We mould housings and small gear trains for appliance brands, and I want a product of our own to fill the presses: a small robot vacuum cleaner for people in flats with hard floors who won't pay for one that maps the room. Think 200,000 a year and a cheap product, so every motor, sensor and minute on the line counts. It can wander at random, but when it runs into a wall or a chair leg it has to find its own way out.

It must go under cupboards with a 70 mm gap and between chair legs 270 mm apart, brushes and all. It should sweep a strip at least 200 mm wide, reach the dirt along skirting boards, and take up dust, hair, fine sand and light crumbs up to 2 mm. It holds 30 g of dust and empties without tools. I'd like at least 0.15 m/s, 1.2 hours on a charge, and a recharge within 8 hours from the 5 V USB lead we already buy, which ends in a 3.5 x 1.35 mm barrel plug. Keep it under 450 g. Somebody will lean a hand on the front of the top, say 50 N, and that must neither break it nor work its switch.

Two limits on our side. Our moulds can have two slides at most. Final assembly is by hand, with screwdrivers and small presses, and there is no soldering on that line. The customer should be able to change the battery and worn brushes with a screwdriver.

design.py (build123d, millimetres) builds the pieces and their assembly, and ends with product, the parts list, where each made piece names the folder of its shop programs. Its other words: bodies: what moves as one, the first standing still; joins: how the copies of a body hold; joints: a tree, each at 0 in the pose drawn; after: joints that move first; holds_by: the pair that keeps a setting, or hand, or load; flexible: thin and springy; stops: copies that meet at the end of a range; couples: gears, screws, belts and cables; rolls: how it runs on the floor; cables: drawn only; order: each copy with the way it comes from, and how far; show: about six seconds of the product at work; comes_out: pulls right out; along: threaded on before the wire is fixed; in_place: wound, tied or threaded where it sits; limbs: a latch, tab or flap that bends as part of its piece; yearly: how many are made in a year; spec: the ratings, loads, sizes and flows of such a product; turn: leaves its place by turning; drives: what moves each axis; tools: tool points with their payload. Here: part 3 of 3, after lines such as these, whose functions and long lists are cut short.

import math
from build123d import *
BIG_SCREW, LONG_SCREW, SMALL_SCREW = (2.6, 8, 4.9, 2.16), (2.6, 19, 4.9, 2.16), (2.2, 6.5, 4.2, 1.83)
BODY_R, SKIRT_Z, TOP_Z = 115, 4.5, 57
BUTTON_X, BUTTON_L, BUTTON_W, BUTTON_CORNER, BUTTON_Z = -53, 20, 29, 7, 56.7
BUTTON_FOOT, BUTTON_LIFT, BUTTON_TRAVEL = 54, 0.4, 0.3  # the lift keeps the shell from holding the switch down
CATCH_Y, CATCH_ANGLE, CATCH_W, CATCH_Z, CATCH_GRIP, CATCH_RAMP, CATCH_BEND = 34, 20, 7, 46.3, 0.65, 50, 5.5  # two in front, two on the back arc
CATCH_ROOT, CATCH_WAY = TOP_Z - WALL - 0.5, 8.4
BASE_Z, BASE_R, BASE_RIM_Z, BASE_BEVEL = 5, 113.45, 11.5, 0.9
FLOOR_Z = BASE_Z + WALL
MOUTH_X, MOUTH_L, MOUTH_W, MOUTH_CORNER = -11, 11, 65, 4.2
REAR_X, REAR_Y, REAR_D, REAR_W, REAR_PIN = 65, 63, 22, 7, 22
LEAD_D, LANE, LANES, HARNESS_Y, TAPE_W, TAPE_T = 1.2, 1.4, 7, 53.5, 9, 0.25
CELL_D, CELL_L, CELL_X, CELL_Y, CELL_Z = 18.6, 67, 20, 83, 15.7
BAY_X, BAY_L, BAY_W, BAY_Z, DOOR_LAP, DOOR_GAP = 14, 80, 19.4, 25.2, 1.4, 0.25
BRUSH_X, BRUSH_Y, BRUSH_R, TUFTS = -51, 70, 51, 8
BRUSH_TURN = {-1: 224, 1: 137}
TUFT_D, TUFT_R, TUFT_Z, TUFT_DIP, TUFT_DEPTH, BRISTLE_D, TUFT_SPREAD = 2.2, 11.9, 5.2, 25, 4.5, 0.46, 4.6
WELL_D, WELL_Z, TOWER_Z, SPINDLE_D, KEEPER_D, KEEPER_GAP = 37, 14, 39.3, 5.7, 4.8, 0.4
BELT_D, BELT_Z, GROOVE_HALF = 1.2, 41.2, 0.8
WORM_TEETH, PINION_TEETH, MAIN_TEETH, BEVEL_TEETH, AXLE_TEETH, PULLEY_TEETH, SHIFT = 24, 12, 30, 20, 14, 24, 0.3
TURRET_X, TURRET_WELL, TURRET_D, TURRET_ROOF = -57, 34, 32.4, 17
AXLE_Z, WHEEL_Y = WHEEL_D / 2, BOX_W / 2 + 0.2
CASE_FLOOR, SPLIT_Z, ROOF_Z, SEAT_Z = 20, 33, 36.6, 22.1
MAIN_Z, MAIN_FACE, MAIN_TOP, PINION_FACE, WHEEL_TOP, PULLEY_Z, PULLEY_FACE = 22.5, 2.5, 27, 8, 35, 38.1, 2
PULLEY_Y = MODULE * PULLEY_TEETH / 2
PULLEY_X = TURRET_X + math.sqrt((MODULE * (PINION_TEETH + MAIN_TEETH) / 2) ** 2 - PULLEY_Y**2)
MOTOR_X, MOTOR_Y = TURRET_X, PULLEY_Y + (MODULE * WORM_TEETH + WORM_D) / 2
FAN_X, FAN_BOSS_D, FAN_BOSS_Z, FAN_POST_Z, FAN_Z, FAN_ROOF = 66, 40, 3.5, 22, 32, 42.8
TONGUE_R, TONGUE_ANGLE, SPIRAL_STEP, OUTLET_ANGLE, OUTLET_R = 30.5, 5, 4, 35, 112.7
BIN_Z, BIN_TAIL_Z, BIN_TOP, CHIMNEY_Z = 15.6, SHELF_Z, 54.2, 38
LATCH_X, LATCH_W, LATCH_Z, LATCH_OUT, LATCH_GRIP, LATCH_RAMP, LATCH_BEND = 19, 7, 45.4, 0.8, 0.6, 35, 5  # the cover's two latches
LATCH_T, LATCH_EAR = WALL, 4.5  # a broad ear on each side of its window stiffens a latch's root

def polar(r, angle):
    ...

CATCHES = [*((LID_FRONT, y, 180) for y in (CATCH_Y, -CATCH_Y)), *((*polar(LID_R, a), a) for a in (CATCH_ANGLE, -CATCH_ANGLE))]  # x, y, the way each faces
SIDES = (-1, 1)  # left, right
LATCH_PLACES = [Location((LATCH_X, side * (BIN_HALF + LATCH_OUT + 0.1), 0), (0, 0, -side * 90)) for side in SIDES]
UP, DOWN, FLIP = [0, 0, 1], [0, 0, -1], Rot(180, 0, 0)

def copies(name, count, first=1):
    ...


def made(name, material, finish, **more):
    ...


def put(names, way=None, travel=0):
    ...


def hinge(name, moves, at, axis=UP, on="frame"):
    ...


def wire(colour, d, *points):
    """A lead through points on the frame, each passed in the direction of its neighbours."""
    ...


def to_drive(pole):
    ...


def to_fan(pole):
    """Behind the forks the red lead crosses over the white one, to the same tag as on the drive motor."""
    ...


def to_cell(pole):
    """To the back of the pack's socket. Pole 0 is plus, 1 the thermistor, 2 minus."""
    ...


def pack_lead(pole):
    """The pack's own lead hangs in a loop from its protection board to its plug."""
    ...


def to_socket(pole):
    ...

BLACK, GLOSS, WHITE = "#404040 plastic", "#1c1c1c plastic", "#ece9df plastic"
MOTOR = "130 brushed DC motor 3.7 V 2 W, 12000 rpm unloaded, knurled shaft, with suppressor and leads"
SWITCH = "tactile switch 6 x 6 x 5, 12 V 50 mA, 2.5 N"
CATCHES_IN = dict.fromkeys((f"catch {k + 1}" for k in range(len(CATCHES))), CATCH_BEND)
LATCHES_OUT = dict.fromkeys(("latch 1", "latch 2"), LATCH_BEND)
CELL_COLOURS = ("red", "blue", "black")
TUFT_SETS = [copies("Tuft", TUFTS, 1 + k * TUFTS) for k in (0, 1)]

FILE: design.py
TUFT_WAYS = [[*polar(math.cos(math.radians(TUFT_DIP)), BRUSH_TURN[side] + 360 * k / TUFTS), -math.sin(math.radians(TUFT_DIP))] for side in SIDES for k in range(TUFTS)]

product = {
    "name": "Mini robot vacuum cleaner, 230 mm",
    "yearly": 200000,
    "pieces": {
        **made("Top shell", "ABS", BLACK), **made("Lid", "ABS", BLACK), **made("Button", "ABS", BLACK),
        **made("Base", "ABS", GLOSS), **made("Battery door", "ABS", GLOSS), **made("Scraper clamp", "ABS", GLOSS),
        **made("Scraper", "silicone", "white rubber"),
        **made("Bin", "ABS", GLOSS), **made("Bin cover", "ABS", GLOSS), **made("Filter frame", "ABS", GLOSS), **made("Filter", "felt", "light grey felt"),
        **made("Fan plate", "ABS", GLOSS), **made("Fan cover", "ABS", GLOSS), **made("Impeller", "PP", "#d5d8dc plastic"), **made("Fan seal", "foam", "dark grey foam"),
        **made("Gearbox case", "ABS", GLOSS), **made("Gearbox cover", "ABS", GLOSS),
        **made("Worm", "acetal (POM)", WHITE), **made("Worm wheel", "PA6", WHITE), **made("Main gear", "acetal (POM)", WHITE),
        **made("Bevel gear", "acetal (POM)", WHITE), **made("Bevel pinion", "PA6", WHITE),
        **made("Gear shaft", "cold-heading steel C10C", "nickel"), **made("Pulley shaft", "cold-heading steel C10C", "nickel"), **made("Drive axle", "cold-heading steel C10C", "nickel"),
        **made("Turret", "acetal (POM)", GLOSS), **made("Turret cover", "acetal (POM)", GLOSS),
        **made("Drive wheel", "PA6", "#d8352c plastic"), **made("Tyre", "TPE", "#d8352c rubber"), **made("Rear wheel", "PP", GLOSS),
        **made("Drive pulley", "acetal (POM)", GLOSS), **made("Idler pulley", "PA6", GLOSS), **made("Brush pulley", "acetal (POM)", GLOSS), **made("Brush hub", "ABS", GLOSS),
        **made("Board", "FR4", "green"),
        "Tuft": {"bought": "nylon filament 0.2, cut length 90, folded into a tuft on a brass staple", "material": "PA6", "finish": "black plastic", "grams": 0.1, "flexible": True},
        "Belt": {"bought": "round rubber drive belt 1.2 x 145", "material": "rubber", "finish": "black rubber", "grams": 0.2},
        "Motor case": {"bought": MOTOR, "material": "steel", "finish": "zinc steel", "grams": 10.5},
        "Motor rotor": {"bought": MOTOR, "material": "steel", "finish": "copper", "grams": 5.5},
        "Cell": {"bought": "18650 lithium-ion cell pack 3.7 V 1500 mAh, with protection circuit, 10k NTC thermistor and lead", "material": "steel", "finish": "#7a5fb0 plastic", "grams": 42},
        "Pack socket": {"bought": "wire-to-wire socket for JST PHR-3, panel lock, 2 A, with leads", "material": "PA6", "finish": WHITE, "grams": 0.35},
        "Charging socket": {"bought": "flanged DC barrel socket 3.5 x 1.35, 5 V 1 A, with leads", "material": "PBT", "finish": "black plastic", "grams": 0.9},
        "Harness tape": {"bought": "cloth harness tape 9 x 0.25", "material": "cloth", "finish": "black cloth", "grams": 0.05},
        "Switch body": {"bought": SWITCH, "material": "PA6", "finish": "black plastic", "grams": 0.2},
        "Switch plunger": {"bought": SWITCH, "material": "PA6", "finish": "black plastic", "grams": 0.04},
        "Header": {"bought": "JST S2B-PH-K header, 2 A", "material": "PA6", "finish": WHITE, "grams": 0.15},
        "Plug": {"bought": "JST PHR-2 plug, 2 A", "material": "PA6", "finish": WHITE, "grams": 0.12},
        "Charge header": {"bought": "JST S2B-EH header, 3 A", "material": "PA6", "finish": WHITE, "grams": 0.2},
        "Charge plug": {"bought": "JST EHR-2 plug, 3 A", "material": "PA6", "finish": WHITE, "grams": 0.14},
        "Cell header": {"bought": "JST S3B-PH-K header, 2 A", "material": "PA6", "finish": WHITE, "grams": 0.22},
        "Cell plug": {"bought": "JST PHR-3 plug, 2 A", "material": "PA6", "finish": WHITE, "grams": 0.17},
        "Rear pin": {"bought": "ISO2338 2x22"},
        **{f"{use} screw": {"bought": "TAPPING 2.6x8"} for use in ("Case", "Foot")},
        "Fan screw": {"bought": "TAPPING 2.6x19"},
        **{f"{use} screw": {"bought": "TAPPING 2.2x6.5"} for use in ("Gearbox", "Turret", "Clamp", "Board", "Brush", "Door")},
        "Idler screw": {"bought": "washer-head tapping screw 2.2 x 6.5", "material": "steel", "finish": "zinc steel", "grams": 0.4,
                        "threads": [{"male": True, "d": SMALL_SCREW[0], "pitch": -1, "from": [0, 0, 0], "to": [0, 0, -SMALL_SCREW[1]]}]},
    },
    "bodies": {
        "frame": ["Base-1"],
        "turret": ["Turret-1", "Turret cover-1", *copies("Turret screw", 2)],
        "axle": ["Drive axle-1", "Bevel pinion-1", *copies("Drive wheel", 2), *copies("Tyre", 2)],
        "main shaft": ["Gear shaft-1", "Bevel gear-1", "Main gear-1"],
        "worm wheel": ["Pulley shaft-1", "Worm wheel-1", "Drive pulley-1"],
        "drive rotor": ["Motor rotor-1", "Worm-1"],
        "idler": ["Idler pulley-1"],
        "left brush": ["Brush pulley-1", "Brush hub-1", "Brush screw-1", *TUFT_SETS[0]],
        "right brush": ["Brush pulley-2", "Brush hub-2", "Brush screw-2", *TUFT_SETS[1]],
        "left wheel": ["Rear wheel-1"],
        "right wheel": ["Rear wheel-2"],
        "fan": ["Motor rotor-2", "Impeller-1"],
        "button": ["Button-1", "Switch plunger-1"],
        "lid": ["Lid-1"],
        "bin": ["Bin-1", "Filter frame-1", "Filter-1"],
        "bin cover": ["Bin cover-1"],
    },
    "joins": [
        *[[gear, spindle, "press"] for spindle, gears in {
            "Motor rotor-1": ["Worm-1"], "Motor rotor-2": ["Impeller-1"], "Gear shaft-1": ["Bevel gear-1", "Main gear-1"],
            "Pulley shaft-1": ["Worm wheel-1", "Drive pulley-1"], "Drive axle-1": ["Bevel pinion-1", *copies("Drive wheel", 2)]}.items() for gear in gears],
        *[[f"Tyre-{k}", f"Drive wheel-{k}", "press"] for k in (1, 2)],
        *[[name, f"Brush hub-{k + 1}", "press"] for k in (0, 1) for name in TUFT_SETS[k]],  # staple-set
        *[[name, "Base-1", "snap"] for name in (*copies("Rear pin", 2), "Charging socket-1", "Pack socket-1")],
        *[[name, "Board-1", "solder"] for name in ("Switch body-1", "Cell header-1", "Charge header-1", *copies("Header", 2))],
        *[[f"Plug-{k}", f"Header-{k}", "press"] for k in (1, 2)],  # all five plugs are held by a friction lock
        ["Charge plug-1", "Charge header-1", "press"],
        ["Cell plug-1", "Cell header-1", "press"],
        ["Cell plug-2", "Pack socket-1", "press"],
        ["Lid-1", "Top shell-1", "snap"],
        ["Button-1", "Top shell-1", "snap"],
        ["Bin cover-1", "Bin-1", "snap"],
        ["Harness tape-1", "Base-1", "glue"],
        ["Fan seal-1", "Fan cover-1", "glue"],
        ["Filter-1", "Filter frame-1", "glue"],
        ["Button-1", "Switch plunger-1", "rests"],
    ],

    # Bump-and-go: the turret runs on the gearbox's pivot, about the main shaft's axis, and shares that shaft's turning with its axle.
    # The wheels' grip keeps its heading until the body is blocked; then one wheel slips and the turret swings to a free way.
    "joints": [
        hinge("main shaft", "main shaft", (TURRET_X, 0, MAIN_Z)),
        hinge("swivel", "turret", (TURRET_X, 0, TURRET_ROOF), on="main shaft"),
        hinge("drive axle", "axle", (TURRET_X, 0, AXLE_Z), [0, 1, 0], on="turret"),
        hinge("worm wheel", "worm wheel", (PULLEY_X, PULLEY_Y, SPLIT_Z)),
        hinge("drive rotor", "drive rotor", (MOTOR_X, MOTOR_Y, SPLIT_Z), [1, 0, 0]),
        hinge("idler", "idler", (PULLEY_X, -PULLEY_Y, BELT_Z)),
        hinge("left brush", "left brush", (BRUSH_X, -BRUSH_Y, WELL_Z)),
        hinge("right brush", "right brush", (BRUSH_X, BRUSH_Y, WELL_Z)),
        hinge("left wheel", "left wheel", (REAR_X, -REAR_Y, REAR_D / 2), [0, 1, 0]),
        hinge("right wheel", "right wheel", (REAR_X, REAR_Y, REAR_D / 2), [0, 1, 0]),
        hinge("fan", "fan", (FAN_X, 0, FAN_Z)),
        {"name": "button", "type": "slide", "on": "frame", "moves": "button", "at": [BUTTON_X, 0, BUTTON_Z], "axis": UP, "range": [-BUTTON_TRAVEL, 0], "holds_by": ["Switch plunger-1", "Switch body-1"]},
        # Shut, the lid is held by its catches and holds the bin down. A pull bends the catches and the cover's latches on their ramps; they are not worked first
        {"name": "lid", "type": "slide", "on": "frame", "moves": "lid", "at": [30, 0, TOP_Z], "axis": UP, "range": [0, 90], "comes_out": True, "holds_by": "hand", "after": CATCHES_IN},
        {"name": "bin", "type": "slide", "on": "frame", "moves": "bin", "at": [0, 0, BIN_TOP], "axis": UP, "range": [0, 60], "comes_out": True, "holds_by": "hand", "after": {**CATCHES_IN, "lid": 90}},
        {"name": "bin cover", "type": "slide", "on": "bin", "moves": "bin cover", "at": [30, 0, BIN_TOP], "axis": UP, "range": [0, 15], "comes_out": True, "holds_by": "hand",
         "after": {**CATCHES_IN, "lid": 90, "bin": 60, **LATCHES_OUT}},
    ],
    "limbs": [
        *[{"name": f"catch {k + 1}", "of": "Lid-1", "box": [[x - 3, y - CATCH_W / 2 - 0.2, CATCH_Z - 3], [x + 3, y + CATCH_W / 2 + 0.2, CATCH_ROOT]],
           "at": [x, y, CATCH_ROOT], "axis": [*polar(1, a + 90), 0], "range": [0, CATCH_BEND]} for k, (x, y, a) in enumerate(CATCHES)],
        *[{"name": f"latch {k + 1}", "of": "Bin cover-1", "box": [[x - LATCH_W / 2, y - LATCH_T - 0.1, LATCH_Z - 3], [x + LATCH_W / 2, y + LATCH_T + 0.1, BIN_TOP]],
           "at": [x, y, BIN_TOP], "axis": [SIDES[k], 0, 0], "range": [0, LATCH_BEND]} for k, (x, y, z) in enumerate(place.position for place in LATCH_PLACES)],
    ],
    "stops": [{"joint": "button", "at": end, "between": ["Switch plunger-1", "Switch body-1"]} for end in (0, -BUTTON_TRAVEL)],
    "couples": [
        {"follows": "worm wheel", "drive": "drive rotor", "ratio": 1 / WORM_TEETH, "between": ["Worm wheel-1", "Worm-1"]},
        {"follows": "main shaft", "drive": "worm wheel", "ratio": -PINION_TEETH / MAIN_TEETH, "between": ["Main gear-1", "Worm wheel-1"]},
        {"follows": "drive axle", "drive": "swivel", "ratio": -BEVEL_TEETH / AXLE_TEETH, "between": ["Bevel pinion-1", "Bevel gear-1"]},
        {"follows": "idler", "drive": "worm wheel", "ratio": -1, "between": ["Idler pulley-1", "Drive pulley-1"]},
        {"follows": "left brush", "drive": "idler", "between": ["Brush pulley-1", "Idler pulley-1"], "belt": "Belt-1"},
        {"follows": "right brush", "drive": "worm wheel", "between": ["Brush pulley-2", "Drive pulley-1"], "belt": "Belt-2"},
    ],
    "rolls": {"along": [-1, 0, 0], "wheels": [["drive axle", "Tyre-1"], ["drive axle", "Tyre-2"], ["left wheel", "Rear wheel-1"], ["right wheel", "Rear wheel-2"]], "driven_by": "drive axle"},
    # Each motor gives 0.8 mN m at 9000 rpm and stalls at 3; the train to the wheels is 42 to 1 (214 rpm, 0.18 m/s) and passes about 40 %.
    "drives": [
        {"joint": "drive rotor", "by": ["Motor case-1", "Motor rotor-1"], "rated": 0.0008, "peak": 0.003, "speed": 54000},
        {"joint": "fan", "by": ["Motor case-2", "Motor rotor-2"], "rated": 0.0008, "peak": 0.003, "speed": 54000},
    ],
    "tools": [{"on": "Bin-1", "at": [MOUTH_X, 0, BASE_Z], "payload_kg": 0.03}],
    # Rails: CELL, 3.0 to 4.2 V from the pack, whose own protection board cuts a short, overcharge and deep discharge ahead of every lead;
    #        through the keyed pack plug, the cell plug and a resettable fuse, 0.9 A running and 1.7 A starting;
    #        USB, 5 V 0.3 A from the charging socket through the charge plug, which fits no other header, to the charger.
    # Drive motor: transistor Q1, drive plug, red and black leads. Fan motor: transistor Q2, fan plug, red and white leads.
    # Both motors have red (plus) on the same tag, and turn anticlockwise as seen from the shaft's end.
    # Shunt: in both motors' return, to the controller's analogue input. A stalled motor makes 1.6 A; above 1.3 A (at 3.7 V) for a second, both are stopped.
    # Thermistor: in the pack, to the charger's TEMP input by the blue lead. Button: on the board, to the controller,
    # which starts the fan and then the drive, stops both, and holds them off while USB is present. There are no brakes or encoders.
    # It also stops both when the pack stays below 3.3 V for a second, which keeps the speed above 0.15 m/s.
    # Motors, sockets and pack come to the line with their leads and plugs on: nothing is soldered in the case.
    "cables": [
        wire("black", LEAD_D, *to_drive(0)), wire("red", LEAD_D, *to_drive(1)),
        wire("white", LEAD_D, *to_fan(0)), wire("red", LEAD_D, *to_fan(1)),
        *[wire(colour, LEAD_D, *way(pole)) for way in (to_cell, pack_lead) for pole, colour in enumerate(CELL_COLOURS)],
        wire("red", LEAD_D, *to_socket(0)), wire("yellow", LEAD_D, *to_socket(1)),
    ],
    "order": [
        put("Base-1"),
        *[step for k in (1, 2) for step in (
            {"group": f"rear wheel {k}", "steps": [put(f"Rear wheel-{k}"), put(f"Rear pin-{k}", [0, 1, 0], 25)]},
            put(f"@rear wheel {k}", DOWN, 25))],
        put("Scraper-1", UP, 15), put("Scraper clamp-1", UP, 10), put(copies("Clamp screw", 3), UP, 10),
        {"group": "main shaft", "steps": [put("Gear shaft-1"), put("Bevel gear-1", DOWN, 6)]},
        *[{"group": f"drive wheel {k}", "steps": [put(f"Drive wheel-{k}"), put(f"Tyre-{k}", [0, side, 0], 6)]} for k, side in zip((1, 2), SIDES)],
        {"group": "axle", "steps": [put("Drive axle-1"), put("Bevel pinion-1", [0, -1, 0], 12), put("@drive wheel 1", [0, -1, 0], 6), put("@drive wheel 2", [0, 1, 0], 6)]},
        {"group": "worm wheel", "steps": [put("Pulley shaft-1"), put("Worm wheel-1", DOWN, 17)]},
        {"group": "gearbox cover", "steps": [put("Gearbox cover-1"), put("@worm wheel", DOWN, 12), put("Drive pulley-1", UP, 9), put("Idler pulley-1", UP, 9), put("Idler screw-1", UP, 10)]},
        {"group": "drive motor", "steps": [put(["Motor case-1", "Motor rotor-1"]), put("Worm-1", [1, 0, 0], 10)]},
        {"group": "drive unit", "steps": [
            put("Gearbox case-1"), put("Turret-1", DOWN, 10), put("@main shaft", DOWN, 28), put("Main gear-1", UP, 14),
            put("@axle", DOWN, 12), put("Turret cover-1", DOWN, 10), put(copies("Turret screw", 2), DOWN, 12),
            put("@drive motor", UP, 12), put("@gearbox cover", UP, 18), put(copies("Gearbox screw", 2), UP, 12)]},
        put("@drive unit", UP, 42), put(copies("Foot screw", 3), UP, 30),
        put(copies("Brush pulley", 2), UP, 36),
        {"put": copies("Belt", 2), "in_place": "opened"},  # stretched open by hand and let go into the grooves
        {"group": "fan", "steps": [put(["Motor case-2", "Motor rotor-2"]), put("Fan plate-1", UP, 18), put("Impeller-1", UP, 10)]},
        put("@fan", UP, 36), put("Fan cover-1", UP, 14), put(copies("Fan screw", 4), UP, 32), put("Fan seal-1", UP, 5),
        put("Pack socket-1", UP, 10), put("Charging socket-1", UP, 12),
        {"group": "board", "steps": [put("Board-1"), put(["Switch body-1", "Switch plunger-1"], UP, 5), put([*copies("Header", 2), "Cell header-1", "Charge header-1"], UP, 6)]},
        put("@board", UP, 10), put(copies("Board screw", 2), UP, 12), put([*copies("Plug", 2), "Cell plug-1", "Charge plug-1"], [-1, 0, 0], 8),
        put("Harness tape-1", UP, 14),
        put("Top shell-1", UP, 55), put(copies("Case screw", 6), DOWN, 46), put("Button-1", UP, 10),
        put("Cell plug-2", DOWN, 22), put("Cell-1", DOWN, 24),
        {"put": ["Battery door-1"], "turn": {"at": [BAY_X - BAY_L / 2 - DOOR_LAP, CELL_Y, FLOOR_Z], "axis": [0, 1, 0], "angle": 10}, "path": [[2.6, 0, -1], [0, 0, -12]]},
        put("Door screw-1", DOWN, 12),
        *[step for k in (0, 1) for step in (
            {"group": f"brush {k + 1}", "steps": [put(f"Brush hub-{k + 1}"), *[put(name, way, 7) for name, way in zip(TUFT_SETS[k], TUFT_WAYS[k * TUFTS:])]]},
            put(f"@brush {k + 1}", DOWN, 15))],
        put(copies("Brush screw", 2), DOWN, 12),
        {"group": "filter", "steps": [put("Filter frame-1"), put("Filter-1", [-1, 0, 0], 3)]},
        {"group": "bin", "steps": [put("Bin-1"), put("@filter", UP, 40), put("Bin cover-1", UP, 14)]},
        put("@bin", UP, 56), put("Lid-1", UP, 14),
    ],
    "show": [
        {"move": {"button": -BUTTON_TRAVEL}, "seconds": 0.3},
        {"move": {"button": 0}, "seconds": 0.3},
        {"move": {"drive rotor": 75600, "swivel": 1260, "fan": 7200}, "seconds": 2.4, "steady": True},
        {"move": {"drive rotor": 86400, "fan": 10800}, "seconds": 1, "steady": True},
        {"move": CATCHES_IN, "seconds": 0.1},
        {"move": {"lid": 90}, "seconds": 1},
        {"move": {"bin": 60}, "seconds": 1},
    ],
    "spec": {
        "size": [2 * BODY_R, None, None], "grams": 390, "volts": 3.7, "watts": 3.5, "run_hours": 1.2,
        "flows": [{"of": "air", "bar": 0.004, "in": [MOUTH_X, 0, BASE_Z + 1], "out": [OUTLET_R - 3, 0, FAN_Z + 6], "bore": 2}],
    },
}
